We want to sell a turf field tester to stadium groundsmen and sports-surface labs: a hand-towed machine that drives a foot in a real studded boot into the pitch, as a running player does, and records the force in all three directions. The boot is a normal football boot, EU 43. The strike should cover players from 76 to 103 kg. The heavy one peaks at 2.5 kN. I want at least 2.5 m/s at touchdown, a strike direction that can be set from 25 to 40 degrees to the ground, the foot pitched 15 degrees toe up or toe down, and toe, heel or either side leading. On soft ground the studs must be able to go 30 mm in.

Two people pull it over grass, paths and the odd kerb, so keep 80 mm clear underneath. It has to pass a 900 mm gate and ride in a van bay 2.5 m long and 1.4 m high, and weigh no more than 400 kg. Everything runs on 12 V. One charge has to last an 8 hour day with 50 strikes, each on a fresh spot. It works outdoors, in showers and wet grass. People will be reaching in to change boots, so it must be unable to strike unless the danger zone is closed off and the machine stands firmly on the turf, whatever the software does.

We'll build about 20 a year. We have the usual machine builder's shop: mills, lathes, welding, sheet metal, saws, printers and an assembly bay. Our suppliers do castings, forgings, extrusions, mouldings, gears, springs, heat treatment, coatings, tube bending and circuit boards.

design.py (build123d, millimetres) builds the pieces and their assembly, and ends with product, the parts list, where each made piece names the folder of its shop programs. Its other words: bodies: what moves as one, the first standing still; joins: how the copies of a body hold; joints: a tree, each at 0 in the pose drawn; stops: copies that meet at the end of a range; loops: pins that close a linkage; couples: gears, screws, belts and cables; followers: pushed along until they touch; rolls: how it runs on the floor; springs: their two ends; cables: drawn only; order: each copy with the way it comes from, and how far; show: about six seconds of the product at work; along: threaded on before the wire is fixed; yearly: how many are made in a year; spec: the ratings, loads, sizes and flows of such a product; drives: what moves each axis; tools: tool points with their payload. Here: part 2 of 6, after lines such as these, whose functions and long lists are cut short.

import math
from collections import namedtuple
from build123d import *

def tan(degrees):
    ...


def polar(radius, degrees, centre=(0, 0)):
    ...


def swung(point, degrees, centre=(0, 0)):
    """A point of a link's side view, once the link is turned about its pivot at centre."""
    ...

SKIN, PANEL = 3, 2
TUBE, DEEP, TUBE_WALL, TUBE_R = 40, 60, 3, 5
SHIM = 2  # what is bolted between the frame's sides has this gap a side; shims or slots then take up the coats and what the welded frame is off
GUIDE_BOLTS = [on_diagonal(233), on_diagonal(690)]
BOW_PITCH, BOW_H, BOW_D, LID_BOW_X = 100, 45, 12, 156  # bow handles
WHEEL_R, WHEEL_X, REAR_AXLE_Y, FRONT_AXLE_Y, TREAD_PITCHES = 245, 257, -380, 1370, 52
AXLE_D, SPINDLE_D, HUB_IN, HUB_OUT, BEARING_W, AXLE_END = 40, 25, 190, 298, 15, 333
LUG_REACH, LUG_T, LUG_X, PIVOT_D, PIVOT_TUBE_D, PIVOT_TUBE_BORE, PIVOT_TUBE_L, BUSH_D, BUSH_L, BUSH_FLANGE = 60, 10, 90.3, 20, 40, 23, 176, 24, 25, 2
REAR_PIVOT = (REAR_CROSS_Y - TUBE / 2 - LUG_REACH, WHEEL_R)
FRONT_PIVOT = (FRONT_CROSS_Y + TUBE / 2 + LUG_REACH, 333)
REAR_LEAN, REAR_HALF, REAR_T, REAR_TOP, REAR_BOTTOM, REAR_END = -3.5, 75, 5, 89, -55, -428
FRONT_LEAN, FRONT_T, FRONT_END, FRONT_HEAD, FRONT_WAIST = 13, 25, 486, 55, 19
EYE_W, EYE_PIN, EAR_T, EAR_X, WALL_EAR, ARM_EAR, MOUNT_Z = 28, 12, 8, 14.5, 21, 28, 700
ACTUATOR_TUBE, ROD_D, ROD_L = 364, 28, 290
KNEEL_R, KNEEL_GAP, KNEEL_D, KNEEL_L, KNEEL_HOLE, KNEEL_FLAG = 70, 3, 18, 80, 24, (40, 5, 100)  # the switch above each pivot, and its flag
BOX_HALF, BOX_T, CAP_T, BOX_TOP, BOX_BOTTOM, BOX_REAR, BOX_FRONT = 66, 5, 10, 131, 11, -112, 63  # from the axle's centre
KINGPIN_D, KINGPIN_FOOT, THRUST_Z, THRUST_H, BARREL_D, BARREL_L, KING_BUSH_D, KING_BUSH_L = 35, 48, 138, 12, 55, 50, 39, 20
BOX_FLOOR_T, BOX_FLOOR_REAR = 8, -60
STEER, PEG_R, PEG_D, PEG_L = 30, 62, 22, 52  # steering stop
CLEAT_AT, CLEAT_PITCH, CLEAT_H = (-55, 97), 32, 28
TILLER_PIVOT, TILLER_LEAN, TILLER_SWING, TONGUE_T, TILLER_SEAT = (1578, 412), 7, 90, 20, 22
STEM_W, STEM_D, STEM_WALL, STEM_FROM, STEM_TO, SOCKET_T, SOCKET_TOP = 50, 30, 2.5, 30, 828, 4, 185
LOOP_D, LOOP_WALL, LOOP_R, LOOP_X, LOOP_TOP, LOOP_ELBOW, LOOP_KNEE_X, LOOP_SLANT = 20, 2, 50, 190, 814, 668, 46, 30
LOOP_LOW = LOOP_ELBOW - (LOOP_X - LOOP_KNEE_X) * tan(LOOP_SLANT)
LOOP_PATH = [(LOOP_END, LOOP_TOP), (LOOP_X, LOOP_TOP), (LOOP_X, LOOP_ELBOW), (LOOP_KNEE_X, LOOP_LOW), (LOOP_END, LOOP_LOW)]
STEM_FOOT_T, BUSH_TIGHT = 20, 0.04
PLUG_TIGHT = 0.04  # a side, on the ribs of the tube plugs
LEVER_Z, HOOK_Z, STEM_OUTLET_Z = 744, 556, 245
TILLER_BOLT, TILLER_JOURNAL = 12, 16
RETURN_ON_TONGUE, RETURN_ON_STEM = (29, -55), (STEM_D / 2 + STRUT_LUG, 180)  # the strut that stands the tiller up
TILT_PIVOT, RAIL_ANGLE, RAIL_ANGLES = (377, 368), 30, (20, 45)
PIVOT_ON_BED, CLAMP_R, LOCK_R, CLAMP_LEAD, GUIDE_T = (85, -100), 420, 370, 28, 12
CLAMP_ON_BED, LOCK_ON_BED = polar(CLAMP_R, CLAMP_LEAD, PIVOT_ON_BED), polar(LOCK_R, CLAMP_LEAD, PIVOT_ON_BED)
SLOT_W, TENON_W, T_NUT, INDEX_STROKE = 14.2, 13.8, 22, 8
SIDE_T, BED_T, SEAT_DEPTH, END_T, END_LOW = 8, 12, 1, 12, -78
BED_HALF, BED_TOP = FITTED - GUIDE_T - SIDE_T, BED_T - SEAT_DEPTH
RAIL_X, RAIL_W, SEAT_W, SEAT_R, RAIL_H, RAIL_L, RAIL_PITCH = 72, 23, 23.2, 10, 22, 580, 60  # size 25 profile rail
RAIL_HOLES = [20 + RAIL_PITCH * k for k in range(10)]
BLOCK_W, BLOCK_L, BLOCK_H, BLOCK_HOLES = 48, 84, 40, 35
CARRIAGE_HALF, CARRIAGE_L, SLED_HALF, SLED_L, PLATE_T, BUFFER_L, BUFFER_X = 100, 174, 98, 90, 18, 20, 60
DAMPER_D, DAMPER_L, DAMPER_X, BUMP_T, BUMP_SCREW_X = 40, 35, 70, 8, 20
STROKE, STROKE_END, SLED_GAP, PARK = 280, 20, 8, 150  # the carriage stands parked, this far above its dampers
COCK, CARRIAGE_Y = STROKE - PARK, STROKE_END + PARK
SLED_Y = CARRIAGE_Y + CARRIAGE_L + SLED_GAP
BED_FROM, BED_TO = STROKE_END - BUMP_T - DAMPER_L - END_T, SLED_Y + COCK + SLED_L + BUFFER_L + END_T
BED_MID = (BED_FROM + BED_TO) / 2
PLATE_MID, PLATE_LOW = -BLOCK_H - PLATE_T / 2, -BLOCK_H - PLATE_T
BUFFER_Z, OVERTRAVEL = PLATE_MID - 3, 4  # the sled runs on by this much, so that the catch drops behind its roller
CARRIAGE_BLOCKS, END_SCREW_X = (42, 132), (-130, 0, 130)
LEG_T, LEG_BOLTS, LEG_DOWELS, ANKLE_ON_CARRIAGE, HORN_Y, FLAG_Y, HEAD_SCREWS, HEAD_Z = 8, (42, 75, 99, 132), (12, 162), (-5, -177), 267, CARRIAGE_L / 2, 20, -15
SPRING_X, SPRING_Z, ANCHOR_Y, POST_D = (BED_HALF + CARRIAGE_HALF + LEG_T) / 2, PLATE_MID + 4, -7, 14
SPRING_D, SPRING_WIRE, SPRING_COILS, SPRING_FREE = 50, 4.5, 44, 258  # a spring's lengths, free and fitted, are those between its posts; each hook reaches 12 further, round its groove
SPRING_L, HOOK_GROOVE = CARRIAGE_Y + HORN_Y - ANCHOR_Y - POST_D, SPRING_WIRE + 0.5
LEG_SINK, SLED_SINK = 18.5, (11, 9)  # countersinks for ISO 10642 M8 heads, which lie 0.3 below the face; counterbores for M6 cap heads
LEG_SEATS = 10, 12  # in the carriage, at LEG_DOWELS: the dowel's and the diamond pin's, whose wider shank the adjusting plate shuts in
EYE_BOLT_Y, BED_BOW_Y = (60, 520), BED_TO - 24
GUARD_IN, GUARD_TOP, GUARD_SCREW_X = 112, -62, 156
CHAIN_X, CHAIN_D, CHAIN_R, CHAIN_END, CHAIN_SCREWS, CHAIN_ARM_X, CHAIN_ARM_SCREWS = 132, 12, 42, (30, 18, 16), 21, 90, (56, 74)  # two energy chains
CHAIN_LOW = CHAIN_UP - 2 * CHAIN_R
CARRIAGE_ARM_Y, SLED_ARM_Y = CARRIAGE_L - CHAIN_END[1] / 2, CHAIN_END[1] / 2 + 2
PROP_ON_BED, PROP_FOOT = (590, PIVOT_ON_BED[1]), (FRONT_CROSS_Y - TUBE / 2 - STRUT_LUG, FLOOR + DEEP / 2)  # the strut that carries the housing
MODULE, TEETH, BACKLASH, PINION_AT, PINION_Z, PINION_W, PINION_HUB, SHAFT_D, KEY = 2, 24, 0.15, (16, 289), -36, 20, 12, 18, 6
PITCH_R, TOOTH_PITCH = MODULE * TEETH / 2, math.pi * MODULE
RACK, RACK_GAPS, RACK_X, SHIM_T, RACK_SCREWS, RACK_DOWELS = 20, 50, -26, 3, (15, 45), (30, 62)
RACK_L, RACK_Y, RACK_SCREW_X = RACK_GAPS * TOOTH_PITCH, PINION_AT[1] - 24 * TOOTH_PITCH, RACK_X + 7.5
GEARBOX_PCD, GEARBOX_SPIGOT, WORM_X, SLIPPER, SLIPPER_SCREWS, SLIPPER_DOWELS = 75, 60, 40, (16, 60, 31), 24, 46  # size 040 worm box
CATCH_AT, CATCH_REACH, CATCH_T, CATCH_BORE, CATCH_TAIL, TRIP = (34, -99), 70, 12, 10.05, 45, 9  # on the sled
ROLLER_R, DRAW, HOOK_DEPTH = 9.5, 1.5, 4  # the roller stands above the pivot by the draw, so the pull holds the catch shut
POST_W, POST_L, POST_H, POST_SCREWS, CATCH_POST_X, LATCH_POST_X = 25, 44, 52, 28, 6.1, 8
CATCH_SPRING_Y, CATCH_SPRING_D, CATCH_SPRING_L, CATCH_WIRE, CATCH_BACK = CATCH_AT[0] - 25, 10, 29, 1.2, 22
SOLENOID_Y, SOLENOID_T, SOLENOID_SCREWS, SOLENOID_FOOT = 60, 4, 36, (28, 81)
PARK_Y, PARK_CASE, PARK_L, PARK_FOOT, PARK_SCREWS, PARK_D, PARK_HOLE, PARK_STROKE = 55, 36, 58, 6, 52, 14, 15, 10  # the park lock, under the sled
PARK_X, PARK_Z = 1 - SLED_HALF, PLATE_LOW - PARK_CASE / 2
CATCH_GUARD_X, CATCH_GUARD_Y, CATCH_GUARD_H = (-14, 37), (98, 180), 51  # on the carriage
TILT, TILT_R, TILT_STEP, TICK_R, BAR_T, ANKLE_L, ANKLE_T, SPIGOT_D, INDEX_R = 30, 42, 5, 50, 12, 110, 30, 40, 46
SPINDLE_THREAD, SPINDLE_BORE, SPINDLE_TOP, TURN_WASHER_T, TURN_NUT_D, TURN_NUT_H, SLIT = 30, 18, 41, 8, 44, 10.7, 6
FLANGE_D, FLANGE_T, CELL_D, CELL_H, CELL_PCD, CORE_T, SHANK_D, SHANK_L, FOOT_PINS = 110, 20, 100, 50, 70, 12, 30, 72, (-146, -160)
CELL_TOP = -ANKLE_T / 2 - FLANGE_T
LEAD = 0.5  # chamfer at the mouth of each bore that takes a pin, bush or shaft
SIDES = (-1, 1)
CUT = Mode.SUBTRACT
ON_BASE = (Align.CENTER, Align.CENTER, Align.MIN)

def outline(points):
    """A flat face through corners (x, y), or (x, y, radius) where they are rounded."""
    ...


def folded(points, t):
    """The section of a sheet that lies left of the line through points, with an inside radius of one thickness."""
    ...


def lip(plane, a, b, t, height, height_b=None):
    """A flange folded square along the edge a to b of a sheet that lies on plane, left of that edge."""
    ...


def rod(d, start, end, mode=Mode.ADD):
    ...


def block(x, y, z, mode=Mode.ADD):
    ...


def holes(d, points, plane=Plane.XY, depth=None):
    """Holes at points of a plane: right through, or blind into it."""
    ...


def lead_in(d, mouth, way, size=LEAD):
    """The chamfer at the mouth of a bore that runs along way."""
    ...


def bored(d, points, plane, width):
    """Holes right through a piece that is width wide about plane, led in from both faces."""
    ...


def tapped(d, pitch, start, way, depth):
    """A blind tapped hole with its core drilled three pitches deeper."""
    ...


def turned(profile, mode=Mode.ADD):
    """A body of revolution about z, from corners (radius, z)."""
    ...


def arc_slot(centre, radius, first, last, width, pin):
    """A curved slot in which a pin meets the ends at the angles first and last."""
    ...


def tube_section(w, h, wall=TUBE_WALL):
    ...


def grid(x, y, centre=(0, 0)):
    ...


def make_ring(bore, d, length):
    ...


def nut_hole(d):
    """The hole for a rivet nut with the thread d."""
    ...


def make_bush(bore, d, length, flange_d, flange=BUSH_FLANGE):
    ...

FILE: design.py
def make_rim():
    """A 10 inch steel rim with its hub, bored 52 M7 for two 6205 bearings."""
    lip_, seat, well = [(127, 103), (138, 107.4), (140, 113, 2), (124, 107, 4)], [(124, 84, 4), (116, 78, 3), (116, 62, 4), (105, 54, 4)], [(108, 52), (119, 60), (119, 76), (127, 82)]
    flip = lambda half: [(p[0], -p[1], *p[2:]) for p in half[::-1]]
    low, high, bore = HUB_IN - WHEEL_X, HUB_OUT - WHEEL_X, (52 - 0.012) / 2
    with BuildPart() as rim:
        turned([*well, *lip_, *seat, *flip(seat), *flip(lip_), *flip(well)])
        turned([(106, 8), (106, 12), (84, 12, 5), (76, 22, 5), (44, 22, 8), (30, 35), (30, 29), (42, 18), (74, 18), (82, 8)])
        turned([(bore, high - LEAD), (bore + LEAD, high), (32, high, 2), (32, low + 30), (35, low + 24), (35, low, 2), (bore + LEAD, low), (bore, low + LEAD),
                (bore, low + BEARING_W), (23, low + BEARING_W), (23, high - BEARING_W), (bore, high - BEARING_W)])
        rod(9, (0, -110, 56), (0, -92, 84))  # valve
    return rim.part


def make_axle():
    """Each end is a spindle for two 6205 bearings (25 h6) and an M20 lock nut."""
    r = SPINDLE_D / 2 - 0.005
    end = [(AXLE_D / 2, HUB_IN - 7), (AXLE_D / 2 - 1, HUB_IN - 6), (16, HUB_IN - 6), (16, HUB_IN), (r, HUB_IN), (r, HUB_OUT + 1), (r - 1, HUB_OUT + 2), (8, HUB_OUT + 2), (8, HUB_OUT + 6), (10, HUB_OUT + 6), (10, AXLE_END - 2), (8, AXLE_END), (0, AXLE_END)]
    with BuildPart() as axle:
        turned([*end, *[(x, -z) for x, z in end[::-1]]])
    return axle.part


COLLAR_L = 7


def make_axle_collar():
    return make_ring(SPINDLE_D + 1, 32, COLLAR_L)


def make_hub_spacer():
    return make_ring(SPINDLE_D + 1, 32, HUB_OUT - HUB_IN - 2 * BEARING_W)


# Swing arms: the pivot is the x axis

REAR_AXLE_ON_ARM = swung((REAR_AXLE_Y - REAR_PIVOT[0], 0), -REAR_LEAN)


def make_rear_arm():
    section = [(REAR_HALF, REAR_BOTTOM), (REAR_HALF, REAR_TOP), (-REAR_HALF, REAR_TOP), (-REAR_HALF, REAR_BOTTOM)]
    with BuildPart() as arm:
        extrude(Plane.XZ.offset(-32) * folded(section, REAR_T), 32 - REAR_END, dir=(0, -1, 0))
        nose = [(-45, REAR_TOP + 1), (-45, REAR_TOP - 20), (32, 18), (33, 18), (33, REAR_TOP + 1)]
        for cut in nose, [(32, -20), (-10, REAR_BOTTOM), (-10, REAR_BOTTOM - 1), (33, REAR_BOTTOM - 1), (33, -20)]:
            extrude(Plane.YZ * outline(cut), REAR_HALF, both=True, mode=CUT)
        holes(PIVOT_TUBE_D + 0.3, [(0, 0)], Plane.YZ)
        holes(AXLE_D + 0.3, [REAR_AXLE_ON_ARM], Plane.YZ)
    return arm.part


def make_arm_cap():
    with BuildPart() as cap:
        with BuildSketch(Plane.XZ):
            RectangleRounded(2 * REAR_HALF, REAR_TOP - REAR_BOTTOM, 2)
        extrude(amount=REAR_T)
    return cap.part


def make_pivot_tube():
    with BuildPart() as pivot:
        Cylinder(PIVOT_TUBE_D / 2, PIVOT_TUBE_L, align=ON_BASE)
        Hole(PIVOT_TUBE_BORE / 2)
        for z, way in (0, 1), (PIVOT_TUBE_L, -1):
            rod(BUSH_D, (0, 0, z), (0, 0, z + way * (BUSH_L + 3)), CUT)
            lead_in(BUSH_D, (0, 0, z), (0, 0, way))
    return pivot.part


PIVOT_GRIP = 2 * (LUG_X + LUG_T) + 0.8


def make_pivot_pin():
    """Grooved for a DIN 471 circlip, 20 x 1.2."""
    r = PIVOT_D / 2 - 0.025
    with BuildPart() as pin:
        turned([(0, 5), (14, 5), (15, 4), (15, 0), (r, 0), (r, -PIVOT_GRIP), (9.5, -PIVOT_GRIP), (9.5, -PIVOT_GRIP - 1.3), (r, -PIVOT_GRIP - 1.3), (r, -PIVOT_GRIP - 4), (r - 1, -PIVOT_GRIP - 5), (0, -PIVOT_GRIP - 5)])
    return pin.part


def make_circlip():
    with BuildPart() as clip:
        Cylinder(12.5, 1.2, align=ON_BASE)
        Hole(9.5)
        block((-2, 2), (0, 13), (0, 1.2), CUT)
    return clip.part


def make_kneel_flag():
    """Welded against a pivot tube, at y = 0. It stands upright before its switch only when that end has knelt."""
    w, t, high = KNEEL_FLAG
    with BuildPart() as flag:
        with BuildSketch(Plane.XZ):
            with Locations((0, KNEEL_R + w / 2)):
                RectangleRounded(w, high, 5, align=(Align.CENTER, Align.MAX))
        extrude(amount=-t)
    return flag.part


def on_front_arm(y, z):
    """Where an upright place of the front axle lies on the leaning arm."""
    return (0, *swung((FRONT_AXLE_Y + y - FRONT_PIVOT[0], WHEEL_R + z - FRONT_PIVOT[1]), -FRONT_LEAN))


def make_front_arm():
    """Waisted, so that the tyres can swing in beside it."""
    half = [(72, PIVOT_TUBE_D / 2), (72, 42, 10), (FRONT_WAIST, 100, 30), (FRONT_WAIST, 222, 40), (FRONT_HEAD, 277, 40), (FRONT_HEAD, FRONT_END, 8)]
    with BuildPart() as arm:
        extrude(outline([*half, *[(-p[0], *p[1:]) for p in half[::-1]]]), FRONT_T / 2, both=True)
        for d, y in (BARREL_D + 0.2, 0), (PEG_D + 0.2, -PEG_R):
            rod(d, on_front_arm(y, 100), on_front_arm(y, 250), CUT)
    return arm.part


def make_barrel():
    r, bore = BARREL_D / 2, KING_BUSH_D / 2
    with BuildPart() as barrel:
        turned([(bore + 0.5, 0), (r, 0), (r, BARREL_L - 1), (r - 1, BARREL_L), (bore + 0.5, BARREL_L), (bore, BARREL_L - 0.5), (bore, 0.5)])
    return barrel.part


def make_stop_peg():
    with BuildPart() as peg:
        Cylinder(PEG_D / 2, PEG_L, align=ON_BASE)
    return peg.part


# Lift actuators: z runs from the rear eye toward the rod, and the motor lies at +y

def make_actuator_case():
    motor = 72
    with BuildPart() as case:
        rod(26, (-EYE_W / 2, 0, 0), (EYE_W / 2, 0, 0))
        block((-EYE_W / 2, EYE_W / 2), (-13, 13), (0, 20))
        with BuildSketch(Plane.XY.offset(20)):  # gear housing
            with Locations((0, motor / 2 + 1)):
                SlotCenterToCenter(motor - 2, 72, rotation=90)
        gears = extrude(amount=50)
        fillet(gears.edges().group_by(Axis.Z)[0], 9)
        turned([(0, 70), (33, 70), (33, 104), (28, 106), (28, ACTUATOR_TUBE - 14), (29.5, ACTUATOR_TUBE - 14), (29.5, ACTUATOR_TUBE, 2), (0, ACTUATOR_TUBE)])
        with Locations((0, motor, 70)):
            Cylinder(35, 10, align=ON_BASE)
            Cylinder(32, 120, align=ON_BASE)
        fillet(case.edges().filter_by_position(Axis.Z, 189, 191), 4)
        with BuildSketch(Plane.XY.offset(84)):  # cover of the end switches
            with Locations((0, 24)):
                RectangleRounded(40, 27, 4)
        extrude(amount=ACTUATOR_TUBE - 86)
        for x, y in grid(26, 26):  # tie bolts
            rod(12, (x, y, 30), (x, y, 102))
            rod(8, (x, y, 102), (x, y, 107))
        rod(16, (0, motor, 6), (0, motor, 20))  # cable gland
        rod(36, (0, 0, ACTUATOR_TUBE), (0, 0, ACTUATOR_TUBE + 6))  # wiper
        rod(ROD_D + 0.1, (0, 0, 110), (0, 0, ACTUATOR_TUBE + 6), CUT)
        holes(EYE_PIN + 0.1, [(0, 0)], Plane.YZ)
    return case.part


def make_actuator_rod():
    with BuildPart() as ram:
        turned([(0, -ROD_L), (ROD_D / 2, -ROD_L), (ROD_D / 2, 14, 3), (0, 14)])
        holes(EYE_PIN + 0.1, [(0, 0)], Plane.YZ)
    return ram.part


EYE_GRIP = 2 * (EAR_X + EAR_T)


def make_clevis_pin():
    """ISO 2341, with a cross hole for its linch pin."""
    with BuildPart() as pin:
        turned([(0, 4), (9, 4), (10, 3), (10, 0), (EYE_PIN / 2 - 0.02, 0), (EYE_PIN / 2 - 0.02, -EYE_GRIP - 7), (4.5, -EYE_GRIP - 8.5), (0, -EYE_GRIP - 8.5)])
        holes(4.2, [(0, -EYE_GRIP - 2.5)], Plane.XZ)
    return pin.part


def make_linch_pin():
    """Along y; its ring has snapped down over the end of the clevis pin, at -z."""
    with BuildPart() as pin:
        rod(4, (0, -14, 0), (0, 14, 0))
        block((-4, 4), (12, 19), (-7, 2))
        with Locations((0, 4.7, -4.4)):
            Torus(11.8, 1)
    return pin.part


# Steering: the origin is the middle of the front axle

CLEAT_SCREWS = [polar(s * CLEAT_PITCH / 2, FRONT_LEAN, CLEAT_AT) for s in SIDES]


def make_steering_box():
    section = [(BOX_HALF, BOX_BOTTOM), (BOX_HALF, BOX_TOP), (-BOX_HALF, BOX_TOP), (-BOX_HALF, BOX_BOTTOM)]
    with BuildPart() as box:
        extrude(Plane.XZ.offset(-BOX_FRONT) * folded(section, BOX_T), BOX_FRONT - BOX_REAR, dir=(0, -1, 0))
        holes(AXLE_D, [(0, 0)], Plane.YZ)
        holes(6.6, CLEAT_SCREWS, Plane.YZ)
        holes(KINGPIN_FOOT + 0.3, [(0, 0)])
        extrude(arc_slot((0, 0), PEG_R, -90 - STEER, -90 + STEER, PEG_D + 1, PEG_D), BOX_TOP, dir=(0, 0, 1), mode=CUT)
    return box.part


def make_box_cap():
    with BuildPart() as cap:
        extrude(Plane.XZ * outline([(-BOX_HALF, BOX_BOTTOM), (BOX_HALF, BOX_BOTTOM), (BOX_HALF, BOX_TOP, 2 * BOX_T), (-BOX_HALF, BOX_TOP, 2 * BOX_T)]), CAP_T, dir=(0, 1, 0))
    return cap.part


def make_box_floor():
    """Lies on the axle and holds the kingpin's lower end, so that floor and top take a kerb's moment between them."""
    with BuildPart() as floor:
        block((BOX_T - BOX_HALF, BOX_HALF - BOX_T), (BOX_FLOOR_REAR, BOX_FRONT), (0, BOX_FLOOR_T))
        Hole((KINGPIN_FOOT + 0.3) / 2)
    return floor.part


KINGPIN_TOP = THRUST_Z + THRUST_H + BARREL_L + 0.3


def make_kingpin():
    r = KINGPIN_D / 2 - 0.025
    with BuildPart() as pin:
        turned([(0, AXLE_D / 2), (KINGPIN_FOOT / 2, AXLE_D / 2), (KINGPIN_FOOT / 2, THRUST_Z), (r, THRUST_Z), (r, KINGPIN_TOP - 1), (r - 1, KINGPIN_TOP), (8, KINGPIN_TOP), (8, KINGPIN_TOP + 4),
                (10, KINGPIN_TOP + 4), (10, KINGPIN_TOP + 27), (8, KINGPIN_TOP + 29), (0, KINGPIN_TOP + 29)])
    return pin.part


def make_tongue():
    """Its hole is the tiller's pivot. The horn behind it holds the tiller upright, the nose stops it near level, and the chin takes the strut."""
    wall, low = FRONT_AXLE_Y + BOX_FRONT + CAP_T - TILLER_PIVOT[0], WHEEL_R - TILLER_PIVOT[1]
    back, level = -STEM_D / 2 - SOCKET_T, TILLER_LEAN - TILLER_SWING
    horn = [swung(p, TILLER_LEAN) for p in [(0, 24), (back, 20), (back, 48), (back - 16, 48)]]
    nose = [swung(p, level) for p in [(STEM_D / 2 + 16, 44), (STEM_D / 2, 44), (STEM_D / 2, 24), (-12, 24)]]
    y, z = RETURN_ON_TONGUE
    chin = [(y - 44, z + 13, 20), (y - 3, z - 15, 10), (y + 13, z - 7, 10)]
    with BuildPart() as tongue:
        extrude(Plane.YZ * outline([(wall, low + 40), *chin, *nose, *horn[:3], (*horn[3], 4), (-52, -8, 20), (wall, low + 120)]), TONGUE_T / 2, both=True)
        bored(TILLER_SEAT, [(0, 0)], Plane.YZ, TONGUE_T)
        holes(6, [RETURN_ON_TONGUE], Plane.YZ)
    return tongue.part


def make_cleat():
    with BuildPart() as cleat:
        with BuildSketch():
            SlotOverall(92, 28)
        extrude(amount=4)
        for s in SIDES:
            rod(16, (s * CLEAT_PITCH / 2, 0, 4), (s * CLEAT_PITCH / 2, 0, CLEAT_H))
        rod(12, (-48, 0, CLEAT_H - 7), (48, 0, CLEAT_H - 7))
        holes(6.6, [(s * CLEAT_PITCH / 2, 0) for s in SIDES])
    return cleat.part


# Tiller: the origin is its pivot

def make_stem():
    with BuildPart() as stem:
        extrude(Plane.XY.offset(STEM_FROM) * tube_section(STEM_W, STEM_D, STEM_WALL), STEM_TO - STEM_FROM)
        holes(LOOP_D + 0.2, [(0, LOOP_TOP), (0, LOOP_LOW)], Plane.YZ)
        rod(16, (0, 0, LEVER_Z), (-STEM_W, 0, LEVER_Z), CUT)
        rod(nut_hole(6), (-14, 0, HOOK_Z), (-14, -STEM_D, HOOK_Z), CUT)
        rod(8, (0, 0, STEM_OUTLET_Z), (0, STEM_D, STEM_OUTLET_Z), CUT)  # the lever's lead
    return stem.part


def make_stem_foot():
    """Fills the stem's lower end, where both stops bear on it; water drains past its corners."""
    with BuildPart() as foot:
        with BuildSketch():
            RectangleRounded(STEM_W - 2 * STEM_WALL - 0.4, STEM_D - 2 * STEM_WALL - 0.4, 7)
        extrude(amount=STEM_FOOT_T)
    return foot.part


def make_tiller_socket():
    x, back = STEM_W / 2 + SOCKET_T, -STEM_D / 2 - SOCKET_T
    with BuildPart() as socket:
        extrude(Plane.XY.offset(-22) * folded([(-x, 46), (-x, back), (x, back), (x, 46)], SOCKET_T), SOCKET_TOP + 22)
        block((-x, x), (back, -STEM_D / 2 + SOCKET_T), (-22, STEM_FROM - 2), CUT)
        extrude(Plane.YZ * outline([(46, 10), (20, SOCKET_TOP - 12), (8, SOCKET_TOP), (8, SOCKET_TOP + 1), (47, SOCKET_TOP + 1), (47, 10)]), x, both=True, mode=CUT)
        for s in SIDES:
            extrude(Plane.YZ.offset(s * (x - SOCKET_T / 2)) * outline([(0, -22), (0, 21), (back - 2, 21, 3), (back - 2, -22, 10)]), SOCKET_T / 2, both=True)
        bored(TILLER_BOLT + 0.2, [(0, 0)], Plane.YZ, 2 * x)
    return socket.part


def make_tiller_bush():
    return make_bush(TILLER_JOURNAL + 0.1, TILLER_SEAT + 0.05, TONGUE_T / 2 - 0.2, 32, (STEM_W - TONGUE_T) / 2 - 0.2)


def make_loop():
    with BuildPart() as loop:
        with BuildLine(Plane.XZ) as path:
            FilletPolyline(*LOOP_PATH, radius=LOOP_R)
        with BuildSketch(Plane((LOOP_PATH[0][0], 0, LOOP_TOP), z_dir=(1, 0, 0))):
            Circle(LOOP_D / 2)
            Circle(LOOP_D / 2 - LOOP_WALL, mode=CUT)
        sweep(path=path.wire())
    return loop.part


def make_grip():
    start = STEM_W / 2 + 5
    with BuildPart() as grip:
        with BuildLine(Plane.XZ) as path:
            FilletPolyline((start, LOOP_TOP), (LOOP_X, LOOP_TOP), (LOOP_X, LOOP_TOP - 88), radius=LOOP_R)
        with BuildSketch(Plane((start, 0, LOOP_TOP), z_dir=(1, 0, 0))):
            Circle(LOOP_D / 2 + 3)
            Circle(LOOP_D / 2, mode=CUT)
        sweep(path=path.wire())
    return grip.part


def make_stem_plug():
    with BuildPart() as plug:
        with BuildSketch():
            RectangleRounded(STEM_W, STEM_D, TUBE_R)
        extrude(amount=2)
        with BuildSketch():
            wall = STEM_WALL - PLUG_TIGHT
            RectangleRounded(STEM_W - 2 * wall, STEM_D - 2 * wall, TUBE_R - wall)
        extrude(amount=-3.5)
    return plug.part


def make_lever_case():
    """The raise and lower switch; x = 0 is the stem's face."""
    with BuildPart() as case:
        rod(16, (0, 0, 0), (22, 0, 0))
        rod(20, (-3, 0, 0), (0, 0, 0))
        rod(16, (-12, 0, 0), (-3, 0, 0))
        block((-12, -1), (-4.1, 4.1), (-10, 10), CUT)
        rod(3, (-8, -6, 0), (-8, 6, 0))
    return case.part


def make_lever():
    with BuildPart() as lever:
        extrude(Plane.XZ * outline([(-4, -4), (-4, 5), (-76, 3, 30), (-99, -16), (-95, -20), (-74, -7, 20), (-14, -7)]), 4, both=True)
        holes(3.1, [(-8, 0)], Plane.XZ)
    return lever.part


def make_snap_hook():
    """Hangs from a stud in the stem's rear face."""
    with BuildPart() as hook:
        rod(6, (0, 12, 0), (0, -10, 0))
        rod(11, (0, 0, 0), (0, -3, 0))
        with Locations(Plane((0, -8, -9), z_dir=(0, 1, 0))):
            Torus(10, 2)
        with BuildSketch(Plane.XZ.offset(5)):
            with Locations((3, -60)):
                SlotOverall(84, 34, rotation=95)
                SlotOverall(70, 20, rotation=95, mode=CUT)
        extrude(amount=6)
    return hook.part


# Rail housing: every piece of it is inside the cabinet

GUIDE_ANGLES = [a + CLAMP_LEAD for a in RAIL_ANGLES]
GEARBOX_SCREWS = [polar(GEARBOX_PCD / 2, a, PINION_AT) for a in range(45, 360, 90)]
SLIPPER_X = RACK_X - 0.1 - SLIPPER[0] / 2
SLIPPER_HOLES, SLIPPER_PINS = [[(SLIPPER_X, PINION_AT[1] + s * pitch / 2) for s in SIDES] for pitch in (SLIPPER_SCREWS, SLIPPER_DOWELS)]
SWITCHES = [(-CARRIAGE_HALF - LEG_T / 2, STROKE_END + FLAG_Y + k) for k in (STROKE, 0)]
BED_BOW_SCREWS = [(s * BOW_PITCH / 2, BED_BOW_Y) for s in SIDES]
GUARD_SCREW_Y = (BED_FROM + END_T / 2, BED_TO - END_T / 2)


def make_angle_guide():
    """Bolted to a diagonal: the housing's pivot, the slot for its clamp and an index hole every 5 degrees."""
    with BuildPart() as guide:
        extrude(Plane.YZ * outline([(208, 358, 15), (400, 334, 25), (436, 456, 60), (732, 606, 15), (648, 756, 300), (478, 820, 20), (208, 415, 20)]), GUIDE_T / 2, both=True)
        extrude(Plane.YZ * arc_slot(TILT_PIVOT, CLAMP_R, *GUIDE_ANGLES, SLOT_W, T_NUT + SLOT_W - 2), GUIDE_T, both=True, mode=CUT)
        holes(10, GUIDE_BOLTS, Plane.YZ)
        holes(16, [TILT_PIVOT], Plane.YZ)
        bored(8.1, [polar(LOCK_R, a + CLAMP_LEAD, TILT_PIVOT) for a in range(RAIL_ANGLES[0], RAIL_ANGLES[1] + 1, 5)], Plane.YZ, GUIDE_T)
    return guide.part


def make_shim(side, slot):
    """Slotted toward -y, so that it drops over a bolt which has been started."""
    with BuildPart() as shim:
        Box(side, side, SHIM, align=ON_BASE)
        Hole(slot / 2)
        block((-slot / 2, slot / 2), (-side / 2, 0), (0, SHIM), CUT)
    return shim.part


def make_bed():
    """The rails' seats, the gearbox's seat and the slipper's dowels are cut in one set-up: they place the rack against the pinion."""
    with BuildPart() as bed:
        block((-BED_HALF, BED_HALF), (BED_FROM, BED_TO), (-SEAT_DEPTH, BED_TOP))
        with BuildSketch():  # seats for size 25 rails
            with Locations(*[(s * RAIL_X, RAIL_L / 2) for s in SIDES]):
                RectangleRounded(SEAT_W, RAIL_L + 2 * SEAT_R, SEAT_R)
        extrude(amount=-SEAT_DEPTH, mode=CUT)
        holes(GEARBOX_SPIGOT, [PINION_AT])  # 60 H7
        lead_in(GEARBOX_SPIGOT, (*PINION_AT, BED_TOP), (0, 0, -1))
        holes(6, [(s * RAIL_X, y) for s in SIDES for y in RAIL_HOLES] + SLIPPER_HOLES + SLIPPER_PINS)
        holes(6.6, GEARBOX_SCREWS + BED_BOW_SCREWS + [(x, BED_TO - END_T / 2) for x in END_SCREW_X])
        holes(10, [(0, y) for y in EYE_BOLT_Y])
        holes(12, SWITCHES)
    return bed.part


def make_housing_side():
    """Also the outer guard of a spring. Its ears take the pivot, the gas strut, and the clamp with the index pin."""
    (pivot_y, pivot_z), (prop_y, prop_z), ear, low, high = PIVOT_ON_BED, PROP_ON_BED, CLAMP_ON_BED[1] + 24, END_LOW - PANEL, BED_TOP + 10
    with BuildPart() as side:
        extrude(Plane.YZ * outline([(BED_FROM, low, 6), (pivot_y - 60, low, 20), (pivot_y - 20, pivot_z - 28, 20), (pivot_y + 20, pivot_z - 28, 20), (pivot_y + 60, low, 20),
                                    (prop_y - 40, low, 15), (prop_y - 12, prop_z - 14, 10), (BED_TO, prop_z - 14, 10), (BED_TO, high, 6), (CLAMP_ON_BED[0] + 60, high, 20),
                                    (CLAMP_ON_BED[0] + 22, ear, 15), (LOCK_ON_BED[0] - 10, ear, 15), (LOCK_ON_BED[0] - 60, high, 20), (BED_FROM, high, 6)]), SIDE_T / 2, both=True)
        bored(BUSH_D, [PIVOT_ON_BED], Plane.YZ, SIDE_T)
        for d, place in (12.2, CLAMP_ON_BED), (16, LOCK_ON_BED), (8, (ANCHOR_Y, SPRING_Z)), (6, PROP_ON_BED):
            holes(d, [place], Plane.YZ)
    return side.part

def housing_end(upper):
    high = -SEAT_DEPTH - END_LOW
    d, x, z = (6, BUFFER_X, BUFFER_Z) if upper else (8, DAMPER_X, PLATE_MID)
    with BuildPart() as end:
        Box(2 * BED_HALF - (1 if upper else 0), END_T, high, align=(Align.CENTER, Align.CENTER, Align.MAX))
        holes(d, [(s * x, z + SEAT_DEPTH) for s in SIDES], Plane.XZ)
        for s in SIDES:
            tapped(6, 1, (s * GUARD_SCREW_X, 0, -high), (0, 0, 1), 13)
        for x in END_SCREW_X if upper else ():
            tapped(6, 1, (x, 0, 0), (0, 0, -1), 16)
    return end.part


def make_lower_end():
    return housing_end(upper=False)


def make_upper_end():
    return housing_end(upper=True)


def make_spring_guard():
    """Shuts a spring in from below, and carries the fixed end of an energy chain. y = 0 is its middle."""
    half, low = (BED_TO - BED_FROM) / 2, END_LOW - PANEL
    with BuildPart() as guard:
        extrude(Plane.XZ * folded([(GUARD_IN, GUARD_TOP), (GUARD_IN, low), (BED_HALF - BUSH_FLANGE - 0.5, low)], PANEL), half, both=True)
        for s in SIDES:
            block((GUARD_IN, GUARD_IN + 3 * PANEL), (s * (half - END_T - 3), s * half), (low, GUARD_TOP), CUT)
        holes(6.6, [(GUARD_SCREW_X, y - BED_MID) for y in GUARD_SCREW_Y])
        holes(4.5, [(CHAIN_X + s * CHAIN_SCREWS / 2, 0) for s in SIDES])
    return guard.part


CHAIN_TOE = CHAIN_LOW + CHAIN_END[2] / 2


def make_chain_arm():
    """Hangs under carriage or sled, and leads the moving end of an energy chain below the spring's guard."""
    section = [(CHAIN_ARM_SCREWS[0] - 8, PLATE_LOW - SKIN), (CHAIN_ARM_X, PLATE_LOW - SKIN), (CHAIN_ARM_X, CHAIN_TOE), (CHAIN_X + CHAIN_END[0] / 2 + 2, CHAIN_TOE)]
    with BuildPart() as arm:
        extrude(Plane.XZ * folded(section, SKIN), CHAIN_END[1] / 2, both=True)
        holes(6.6, [(x, 0) for x in CHAIN_ARM_SCREWS])
        holes(4.5, [(CHAIN_X + s * CHAIN_SCREWS / 2, 0) for s in SIDES])
    return arm.part


def make_chain_end():
    """The end bracket of an energy chain, with the grip for its leads; it hangs from z = 0."""
    with BuildPart() as bracket:
        Box(*CHAIN_END, align=(Align.CENTER, Align.CENTER, Align.MAX))
        holes(CHAIN_D + 0.2, [(0, -CHAIN_END[2] / 2)], Plane.XZ)
        holes(4, [(s * CHAIN_SCREWS / 2, 0) for s in SIDES], depth=10)
    return bracket.part


def make_damper():
    """A hollow profile damper of polyester elastomer with its M8 screw."""
    r = DAMPER_D / 2
    with BuildPart() as damper:
        turned([(0, -11), (4, -11), (4, 0), (r - 4, 0), (r, 8, 10), (r, DAMPER_L - 8, 10), (r - 4, DAMPER_L), (8, DAMPER_L), (8, 12), (0, 12)])
    return damper.part


def make_rail():
    with BuildPart() as rail:
        w = RAIL_W / 2
        half = [(w, 0), (w, -7), (w - 2.5, -10), (w - 2.5, -13), (w, -16), (w, 1 - RAIL_H), (w - 1, -RAIL_H)]
        extrude(Plane.XZ * outline([*half, *[(-x, z) for x, z in half[::-1]]]), RAIL_L, dir=(0, 1, 0))
        holes(7, [(0, y) for y in RAIL_HOLES])
        holes(11, [(0, y) for y in RAIL_HOLES], Plane.XY.offset(9 - RAIL_H), 9)
    return rail.part


def make_rail_block():
    with BuildPart() as runner:
        block((-BLOCK_W / 2, BLOCK_W / 2), (-29, 29), (-BLOCK_H, -5.5))
        block((1 - BLOCK_W / 2, BLOCK_W / 2 - 1), (-BLOCK_L / 2, BLOCK_L / 2), (1 - BLOCK_H, -6))  # return caps and wipers
        w = RAIL_W / 2 + 0.04
        half = [(w, 0), (w, -7), (w - 2.5, -10.03), (w - 2.5, -12.97), (w, -16), (w, -RAIL_H - 0.04)]
        extrude(Plane.XZ * outline([*half, *[(-x, z) for x, z in half[::-1]]]), BLOCK_L, both=True, mode=CUT)
        holes(6, grid(BLOCK_HOLES / 2, BLOCK_HOLES / 2), Plane.XY.offset(8 - BLOCK_H), 8)
    return runner.part


def block_holes(ys):
    return [p for s in SIDES for y in ys for p in grid(BLOCK_HOLES / 2, BLOCK_HOLES / 2, (s * RAIL_X, y))]


def post_holes(x, y):
    return [(x + POST_W / 2, y + s * POST_SCREWS / 2) for s in SIDES]


LATCH_Y = SLED_Y + CATCH_AT[0] - CATCH_REACH - CARRIAGE_Y
CARRIAGE_WINDOW = (70, 86, 8, 67)  # wide, long, corner radius, centre
ENCODER_WAY = (90, FLAG_Y)  # between the blocks


def make_carriage():
    """z = 0 is the face on the blocks."""
    with BuildPart() as carriage:
        Box(2 * CARRIAGE_HALF, CARRIAGE_L, PLATE_T, align=(Align.CENTER, Align.MIN, Align.MAX))
        with BuildSketch():
            with Locations((0, CARRIAGE_WINDOW[3])):
                RectangleRounded(*CARRIAGE_WINDOW[:3])
        extrude(amount=-PLATE_T, mode=CUT)
        holes(6.6, block_holes(CARRIAGE_BLOCKS))
        holes(8, post_holes(LATCH_POST_X, LATCH_Y))
        holes(6, [(x, CARRIAGE_ARM_Y) for x in CHAIN_ARM_SCREWS])
        holes(7, [ENCODER_WAY])
        for s in SIDES:
            tapped(8, 1.25, (s * BUMP_SCREW_X, 0, -PLATE_T / 2), (0, 1, 0), 15)
            for y in LEG_BOLTS:
                tapped(8, 1.25, (s * CARRIAGE_HALF, y, -PLATE_T / 2), (-s, 0, 0), 20)
            for y, d in zip(LEG_DOWELS, LEG_SEATS):
                rod(d, (s * CARRIAGE_HALF, y, -PLATE_T / 2), (s * (CARRIAGE_HALF - 16), y, -PLATE_T / 2), CUT)
                lead_in(d, (s * CARRIAGE_HALF, y, -PLATE_T / 2), (-s, 0, 0))
    return carriage.part


def make_bump_plate():
    """Spreads the blow of both dampers over the carriage's edge; its waist passes under rack and pinion."""
    r = DAMPER_D / 2 + 2
    with BuildPart() as plate:
        with BuildSketch(Plane.XZ):
            Rectangle(2 * DAMPER_X, PLATE_T)
            with Locations(*[(s * DAMPER_X, 0) for s in SIDES]):
                Circle(r)
        extrude(amount=BUMP_T)
        holes(9, [(s * BUMP_SCREW_X, 0) for s in SIDES], Plane.XZ)
    return plate.part


SLED_RACK_HOLES, SLED_RACK_PINS = [[(RACK_SCREW_X, y) for y in ys] for ys in (RACK_SCREWS, RACK_DOWELS)]
SOLENOID_HOLES = [(s * SOLENOID_FOOT[0], SOLENOID_FOOT[1]) for s in SIDES]
SLED_ARM_HOLES = [(-x, SLED_ARM_Y) for x in CHAIN_ARM_SCREWS]
PARK_HOLES = [(-RAIL_X, PARK_Y + s * PARK_SCREWS / 2) for s in SIDES]
SPRING_POCKET = CATCH_AT[1] + CATCH_BACK + CATCH_SPRING_L - PLATE_LOW


def make_sled():
    with BuildPart() as sled:
        Box(2 * SLED_HALF, SLED_L, PLATE_T, align=(Align.CENTER, Align.MIN, Align.MAX))
        holes(6.6, block_holes([SLED_L / 2]))
        holes(SLED_SINK[0], block_holes([SLED_L / 2]), Plane.XY.offset(SLED_SINK[1] - PLATE_T), SLED_SINK[1])
        holes(9, SLED_RACK_HOLES)
        holes(8, post_holes(CATCH_POST_X, CATCH_AT[0]) + PARK_HOLES)
        holes(6, SOLENOID_HOLES + SLED_RACK_PINS + SLED_ARM_HOLES)
        holes(CATCH_SPRING_D + 1, [(0, CATCH_SPRING_Y)], Plane.XY.offset(SPRING_POCKET - PLATE_T), SPRING_POCKET)
    return sled.part


TICKS = [[polar(r, 90 - RAIL_ANGLE + a, ANKLE_ON_CARRIAGE) for r in (TICK_R, TICK_R + (6 if a % 15 else 10))] for a in range(-TILT, TILT + 1, TILT_STEP)]
TICK_W, TICK_DEPTH = 0.3, 0.3


def adjusting_plate(side):
    """Screwed to the carriage's edge on a dowel and a diamond pin, with a spring's horn, the sensors' flag and the ankle's slots. Its screws are sunk, for the spring runs beside them.
    The near one has the tilt scale and the park pin's hole; the far one carries the encoder's head."""
    y, z = ANKLE_ON_CARRIAGE
    edge, chin, r = PLATE_MID + 17, PARK_Z - 20, 61
    with BuildPart() as leg:
        extrude(Plane.YZ * outline([(0, edge, 8), (0, z + r + 25, 30), (y - r, z + r - 20, 40), (y - r, z - r, r - 1), (y + 40, z - r, r - 1), (135, chin, 60), (HORN_Y + 14, chin, 10), (HORN_Y + 14, edge, 10),
                                    (FLAG_Y + 18, edge, 4), (FLAG_Y + 18, -6, 2), (FLAG_Y - 18, -6, 2), (FLAG_Y - 18, edge, 4)]), LEG_T / 2, both=True)
        with Locations(*[Plane((side * LEG_T / 2, b, PLATE_MID), z_dir=(side, 0, 0)) for b in LEG_BOLTS]):
            CounterSinkHole(4.5, LEG_SINK / 2, counter_sink_angle=90)
        bored(10, [(b, PLATE_MID) for b in LEG_DOWELS], Plane.YZ, LEG_T)
        holes(8, [(HORN_Y, SPRING_Z)], Plane.YZ)
        bored(12.1, [ANKLE_ON_CARRIAGE], Plane.YZ, LEG_T)
        for level in -RAIL_ANGLE, 180 - RAIL_ANGLE:
            extrude(Plane.YZ * arc_slot(ANKLE_ON_CARRIAGE, TILT_R, level - TILT, level + TILT, 12.6, 12), LEG_T, both=True, mode=CUT)
        if side < 0:
            bored(PARK_HOLE, [(SLED_Y + PARK_Y - CARRIAGE_Y, PARK_Z)], Plane.YZ, LEG_T)
            with BuildSketch(Plane.YZ.offset(-LEG_T / 2)):
                for tick in TICKS:
                    SlotArc(Edge.make_line(*tick), TICK_W)
            extrude(amount=TICK_DEPTH, mode=CUT)
        else:
            holes(3, [(FLAG_Y + s * HEAD_SCREWS / 2, HEAD_Z) for s in SIDES], Plane.YZ)
            holes(7, [(FLAG_Y, HEAD_Z - 1)], Plane.YZ)  # the encoder's lead
    return leg.part


def make_leg_plate():
    return adjusting_plate(side=-1)


def make_far_leg_plate():
    return adjusting_plate(side=1)


POST_REACH = BED_HALF - SPRING_X


def make_spring_post():
    """Screwed in with a bar through its cross hole; the spring's hook lies in the groove."""
    r, low, high = POST_D / 2, POST_REACH - HOOK_GROOVE / 2, POST_REACH + HOOK_GROOVE / 2
    with BuildPart() as post:
        turned([(0, -LEG_T + 0.2), (3.2, -LEG_T + 0.2), (4, 1 - LEG_T), (4, -2), (3.1, -2), (3.1, 0), (8, 0), (8, 8), (r, 9), (r, low), (r - 2, low), (r - 2, high), (r, high), (r, POST_REACH + 6), (r - 1, POST_REACH + 7), (0, POST_REACH + 7)])
        rod(4, (-10, 0, 16), (10, 0, 16), CUT)
    return post.part


def make_strike_spring():
    return make_ring(SPRING_D - 2 * SPRING_WIRE, SPRING_D, SPRING_L)


# Cocking drive

def make_gearmotor():
    """A size 040 worm box with its motor and brake; z = 0 is its mounting face, and the shaft is the z axis."""
    with BuildPart() as motor:
        Cylinder(44, 6, align=ON_BASE)
        rod(GEARBOX_SPIGOT - 0.04, (0, 0, 0), (0, 0, -2.5))  # 60 h8
        with BuildSketch(Plane.XY.offset(6)):
            with Locations((10, 0)):
                RectangleRounded(121, 100, 14)
        extrude(amount=72)
        rod(GEARBOX_SPIGOT, (0, 0, 78), (0, 0, 82))
        for d, start, end in (60, -50, -62), (84, -62, -72), (80, -72, -205), (70, -205, -218), (76, -218, -246), (30, 50, 54):
            rod(d, (WORM_X, start, 44), (WORM_X, end, 44))
        rod(8, (WORM_X, -232, 44), (WORM_X + 62, -232, 44))  # the brake's hand release
        with BuildSketch(Plane((WORM_X, 54, 44), z_dir=(0, 1, 0))):  # the hexagon on the worm's free end is drawn in one with the case
            RegularPolygon(5, 6, major_radius=False)
        extrude(amount=16)
        rod(SHAFT_D + 0.1, (0, 0, -2.5), (0, 0, 70), CUT)
        holes(6, [polar(GEARBOX_PCD / 2, a) for a in range(45, 360, 90)], Plane.XY.offset(12), 12)
    return motor.part


KEY_L, KEY_Z = 25, 3


def make_output_shaft():
    """z = 0 is its end, level with the pinion's face."""
    with BuildPart() as shaft:
        turned([(0, 0), (SHAFT_D / 2 - 1, 0), (SHAFT_D / 2 - 0.01, 1), (SHAFT_D / 2 - 0.01, 117), (0, 117)])
        block((SHAFT_D / 2 - 3.5, SHAFT_D), (-KEY / 2, KEY / 2), (KEY_Z, KEY_Z + KEY_L), CUT)
    return shaft.part


def make_key():
    with BuildPart() as key:  # DIN 6885, 6 x 6
        block((SHAFT_D / 2 - 3.5, SHAFT_D / 2 + 2.5), (-KEY / 2, KEY / 2), (KEY_Z, KEY_Z + KEY_L))
    return key.part


KEYWAY_W, KEYWAY_TO, HUB_D = KEY + 0.05, SHAFT_D / 2 + 2.8, 38  # keyway D10


def make_pinion():
    """20 degree involute teeth, with a gap on the x axis; keyed, with a set screw in its hub."""
    base, root, tip = PITCH_R * math.cos(math.radians(20)), PITCH_R - 1.25 * MODULE, PITCH_R + MODULE
    involute = lambda r: math.degrees(math.sqrt((r / base) ** 2 - 1) - math.acos(base / r))
    half_gap = lambda r: 90 / TEETH + math.degrees(BACKLASH / 2 / PITCH_R) + involute(max(r, base)) - involute(PITCH_R)
    flank = [base, (base + tip) / 2, tip + 0.2]
    with BuildPart() as pinion:
        with BuildSketch(mode=Mode.PRIVATE) as gap:
            with BuildLine():
                for s in SIDES:
                    ThreePointArc(*[polar(r, s * half_gap(r)) for r in flank])
                Polyline(polar(base, -half_gap(base)), polar(root, -0.7 * half_gap(root)), polar(root, 0.7 * half_gap(root)), polar(base, half_gap(base)))
                Line(*[polar(flank[-1], s * half_gap(flank[-1])) for s in SIDES])
            make_face()
        with BuildSketch():
            Circle(tip)
            with PolarLocations(0, TEETH):
                add(gap.sketch, mode=CUT)
        extrude(amount=PINION_W)
        Cylinder(HUB_D / 2, PINION_W + PINION_HUB, align=ON_BASE)
        Hole(SHAFT_D / 2)
        lead_in(SHAFT_D, (0, 0, PINION_W + PINION_HUB), (0, 0, -1))
        block((0, KEYWAY_TO), (-KEYWAY_W / 2, KEYWAY_W / 2), (0, PINION_W + PINION_HUB), CUT)
        rod(6, (0, 0, PINION_W + PINION_HUB / 2), (0, HUB_D, PINION_W + PINION_HUB / 2), CUT)
    return pinion.part


def make_rack():
    """Along y, teeth toward +x; x = 0 is its back. It begins and ends in the middle of a tooth."""
    pitch_line = RACK - MODULE
    half = lambda x: TOOTH_PITCH / 4 + BACKLASH / 2 + (x - pitch_line) * tan(20)
    root = pitch_line - 1.25 * MODULE
    with BuildPart() as rack:
        with BuildSketch():
            Rectangle(RACK, RACK_L, align=Align.MIN)
            with Locations(*[(0, (k + 0.5) * TOOTH_PITCH) for k in range(RACK_GAPS)]):
                Polygon((root, -half(root)), (RACK, -half(RACK)), (RACK, half(RACK)), (root, half(root)), align=None, mode=CUT)
        extrude(amount=RACK)
        for d, places in (8, SLED_RACK_HOLES), (6, SLED_RACK_PINS):
            holes(d, [(x - RACK_X, SLED_Y + y - RACK_Y) for x, y in places])
    return rack.part


def make_rack_shim():
    with BuildPart() as shim:
        with BuildSketch():
            with Locations((RACK_SCREW_X - 0.5, (RACK_SCREWS[0] + RACK_DOWELS[1]) / 2)):
                RectangleRounded(16, 70, 2)
        extrude(amount=SHIM_T)
        holes(8.5, SLED_RACK_HOLES)
        holes(6.6, SLED_RACK_PINS)
    return shim.part


def make_slipper():
    """Bears the rack's back opposite the pinion."""
    with BuildPart() as slipper:
        Box(*SLIPPER, align=(Align.CENTER, Align.CENTER, Align.MAX))
        holes(6.6, [(0, s * SLIPPER_SCREWS / 2) for s in SIDES])
        bored(6, [(0, s * SLIPPER_DOWELS / 2) for s in SIDES], Plane.XY.offset(-SLIPPER[2] / 2), SLIPPER[2])
    return slipper.part


ROLLER_Z, ROLLER_SHANK = CATCH_AT[1] + DRAW, 10


def post_block(z, shank=0):
    with BuildPart() as post:
        Box(POST_W, POST_L, POST_H, align=(Align.MIN, Align.CENTER, Align.MAX))
        holes(9, post_holes(0, 0))
        holes(8, [(0, z - PLATE_LOW)], Plane.YZ)
        if shank:
            rod(8.1, (0, 0, z - PLATE_LOW), (shank, 0, z - PLATE_LOW), CUT)
    return post.part


def make_catch_post():
    """Carries the catch's pivot under the sled."""
    return post_block(CATCH_AT[1])


def make_latch_post():
    """Carries the roller under the carriage."""
    return post_block(ROLLER_Z, ROLLER_SHANK)


def make_latch_roller():
    """A 19 x 11 cam follower with an M8 stud; z = 0 bears on the post."""
    with BuildPart() as roller:  # its ring turns on needles, but is drawn in one with the stud
        turned([(0, -20), (4, -20), (4, 0), (6.5, 0), (6.5, 1.2), (ROLLER_R, 1.2, 0.5), (ROLLER_R, 12.2, 0.5), (0, 12.2)])
        with BuildSketch(Plane.XY.offset(12.2)):
            RegularPolygon(2, 6, major_radius=False)
        extrude(amount=-4, mode=CUT)
    return roller.part


TOOTH_Y, TOOTH_TIP, TOOTH_ROOT, TOOTH_R = -CATCH_REACH - ROLLER_R, DRAW - HOOK_DEPTH, DRAW + ROLLER_R, 3.2


def make_catch():
    """Its hole is the pivot. The ground tooth holds the roller, and the ramp rides over it."""
    with BuildPart() as catch:
        extrude(Plane.YZ * outline([(TOOTH_Y, TOOTH_ROOT, TOOTH_R), (TOOTH_Y, TOOTH_TIP), (TOOTH_Y - 3, TOOTH_TIP), (TOOTH_Y - 27, 15, 2), (TOOTH_Y - 5, CATCH_BACK, 10), (15, CATCH_BACK, 14), (15, -12, 14), (8, -24, 10),
                                    (8, -CATCH_TAIL - 7, 3), (-5, -CATCH_TAIL - 7, 3), (-16, -8, 10), (-34, TOOTH_ROOT, 10)]), CATCH_T / 2, both=True)
        holes(CATCH_BORE, [(0, 0)], Plane.YZ)
    return catch.part


def make_catch_spring():
    return make_ring(CATCH_SPRING_D - 2 * CATCH_WIRE, CATCH_SPRING_D, CATCH_SPRING_L)


SOLENOID_Z = CATCH_AT[1] - CATCH_TAIL


def make_solenoid_bracket():
    """Its lower flange reaches under the catch's tail, so that no hand or tool knocks it open."""
    low = SOLENOID_Z - 31
    with BuildPart() as bracket:
        extrude(Plane.YZ * folded([(SOLENOID_Y + 32, PLATE_LOW), (SOLENOID_Y, PLATE_LOW), (SOLENOID_Y, low), (CATCH_AT[0] - 24, low)], SOLENOID_T), 38, both=True)
        holes(6.6, SOLENOID_HOLES)
        holes(4.5, [(s * SOLENOID_SCREWS / 2, SOLENOID_Z) for s in SIDES], Plane.XZ)
        holes(10, [(0, SOLENOID_Z)], Plane.XZ)
    return bracket.part


def make_solenoid():
    """z = 0 is its front face; it pushes toward -z."""
    with BuildPart() as coil:
        Cylinder(25, 80, align=ON_BASE)
        rod(6.1, (0, 0, 0), (0, 0, 30), CUT)
        rod(16.1, (0, 0, 25), (0, 0, 62), CUT)
        holes(4, [(s * SOLENOID_SCREWS / 2, 0) for s in SIDES], Plane.XY.offset(9), 9)
    return coil.part


def make_plunger():
    tip = CATCH_AT[0] + 8 - SOLENOID_Y - SOLENOID_T
    with BuildPart() as plunger:
        turned([(0, tip), (3, tip, 2), (3, 25 + TRIP), (8, 25 + TRIP), (8, 62), (0, 62)])
    return plunger.part


def make_catch_guard():
    """A pan under the latch post, which shuts in the catch's nose and the roller. z = 0 is its underside."""
    (near, far), (front, rear), t = CATCH_GUARD_X, CATCH_GUARD_Y, PANEL
    with BuildPart() as guard:
        block((near + t, far - t), (front + t, rear), (0, t))
        for a, b in ((near + t, rear), (near + t, front + 2 * t)), ((near + 2 * t, front + t), (far - 2 * t, front + t)), ((far - t, front + 2 * t), (far - t, rear)):
            add(lip(Plane.XY, a, b, t, CATCH_GUARD_H))
        holes(9, post_holes(LATCH_POST_X, LATCH_Y))
    return guard.part


PARK_TIP = -CARRIAGE_HALF - LEG_T


def make_park_lock():
    """A shot bolt's case, hanging under the sled. Its spring puts the pin out, and its coil draws it back."""
    half = PARK_CASE / 2
    with BuildPart() as lock:
        block((PARK_X, PARK_X + PARK_L), (PARK_Y - half, PARK_Y + half), (PLATE_LOW - PARK_CASE, PLATE_LOW))
        block((PARK_X, PARK_X + PARK_L), (PARK_Y - PARK_SCREWS / 2 - 8, PARK_Y + PARK_SCREWS / 2 + 8), (PLATE_LOW - PARK_FOOT, PLATE_LOW))
        rod(PARK_D + 0.05, (PARK_X, PARK_Y, PARK_Z), (PARK_X + PARK_L - 8, PARK_Y, PARK_Z), CUT)
        rod(12, (-RAIL_X - 8, PARK_Y, PARK_Z - half), (-RAIL_X - 8, PARK_Y, PARK_Z - half - 8))  # the lead's gland
        holes(9, PARK_HOLES)
    return lock.part


def make_park_pin():
    """z = 0 is its tip."""
    r, length = PARK_D / 2, PARK_X + PARK_L - 8 - PARK_STROKE - PARK_TIP
    with BuildPart() as pin:
        turned([(0, 0), (r - 1, 0), (r, 1), (r, length), (0, length)])
    return pin.part


def make_clamp_lever():
    """An adjustable clamping lever with an M12 stud; z = 0 bears on the work."""
    with BuildPart() as lever:
        turned([(0, -32), (6, -32), (6, 0), (11.5, 0), (11.5, 12), (13, 14), (13, 38, 4), (0, 38)])
        extrude(Plane.XZ * outline([(0, 20), (95, 48, 3), (93, 56, 3), (0, 36)]), 7, both=True)
    return lever.part


def make_t_nut():
    """DIN 508 for a 14 slot; its tenon points to -z."""
    with BuildPart() as nut:
        Box(T_NUT, T_NUT, 8, align=ON_BASE)
        block((-TENON_W / 2, TENON_W / 2), (-T_NUT / 2, T_NUT / 2), (-8, 0))
        Hole(6)
    return nut.part


def make_index_case(length):
    """The M16x1.5 body of a sprung index plunger; z = 0 bears on the work."""
    with BuildPart() as case:
        with BuildSketch():
            RegularPolygon(9.5, 6, major_radius=False)
        extrude(amount=8)
        rod(16, (0, 0, 0), (0, 0, 0.5 - length))
        Hole(4.02)
    return case.part


def make_index_pin(length):
    tip = 0.5 - length - INDEX_STROKE
    with BuildPart() as pin:
        turned([(0, tip), (3.2, tip), (3.99, tip + 0.8), (3.99, 8), (8, 8), (8, 18, 2), (14, 21, 2), (14, 29, 3), (0, 30)])
    return pin.part


# Ankle and foot

CELL_SCREWS = [polar(CELL_PCD / 2, a) for a in range(45, 360, 90)]
CELL_DOWELS = [(s * CELL_PCD / 2, 0) for s in SIDES]
INDEX_HOLES = [polar(INDEX_R, a) for a in range(0, 360, 90)]


def make_tilt_block():
    """Two steel bolts pass right through it and squeeze both adjusting plates against its ends. The front one also draws the slit shut, which clamps the turn spindle."""
    with BuildPart() as tilt:
        Box(2 * CARRIAGE_HALF, ANKLE_L, ANKLE_T)
        bored(SPIGOT_D, [(0, 0)], Plane.XY, ANKLE_T)
        block((-SLIT / 2, SLIT / 2), (0, ANKLE_L), (-ANKLE_T, ANKLE_T), CUT)
        holes(16, [(-INDEX_R, 0)])
        holes(13, [(s * TILT_R, 0) for s in SIDES], Plane.YZ)
        for s in SIDES:
            tapped(10, 1.5, (s * CARRIAGE_HALF, 0, 0), (-s, 0, 0), 20)
    return tilt.part


def ankle_bar(bolt_hole, pointer):
    with BuildPart() as bar:
        with BuildSketch(Plane.YZ):
            SlotCenterToCenter(2 * TILT_R, ANKLE_T)
            if pointer:
                add(outline([(-12, 0), (12, 0), (0, TICK_R + 2, 0.6)]))
        extrude(amount=BAR_T / 2, both=True)
        holes(12.2, [(0, 0)], Plane.YZ)
        holes(bolt_hole, [(s * TILT_R, 0) for s in SIDES], Plane.YZ)
    return bar.part


def make_clamp_bar():
    """Under both bolts' heads on the door's side; its pointer reads the foot's tilt."""
    return ankle_bar(12.2, pointer=True)


def make_nut_bar():
    return ankle_bar(12, pointer=False)


def make_turn_spindle():
    """A self-locking nut holds its flange against the tilt block without play; index holes give toe, heel or either side leading. The load cell's lead and plug pass up its bore."""
    r, top, seat, nose, bore = SPIGOT_D / 2 - 0.025, ANKLE_T / 2 - 1, -ANKLE_T / 2, SPINDLE_THREAD / 2, SPINDLE_BORE / 2
    with BuildPart() as spindle:
        turned([(bore, CELL_TOP), (FLANGE_D / 2, CELL_TOP), (FLANGE_D / 2, seat), (r, seat), (r, top - 1), (r - 1, top), (nose - 1.2, top), (nose - 1.2, top + 4), (nose, top + 4),
                (nose, SPINDLE_TOP - 1), (nose - 1, SPINDLE_TOP), (bore, SPINDLE_TOP)])
        holes(11, CELL_SCREWS)
        holes(17.5, CELL_SCREWS, Plane.XY.offset(seat), 11)
        for d, places in (8.1, INDEX_HOLES), (6, CELL_DOWELS):
            bored(d, places, Plane.XY.offset(seat - FLANGE_T / 2), FLANGE_T)
    return spindle.part


def make_turn_washer():
    return make_ring(SPINDLE_THREAD + 0.5, 56, TURN_WASHER_T)
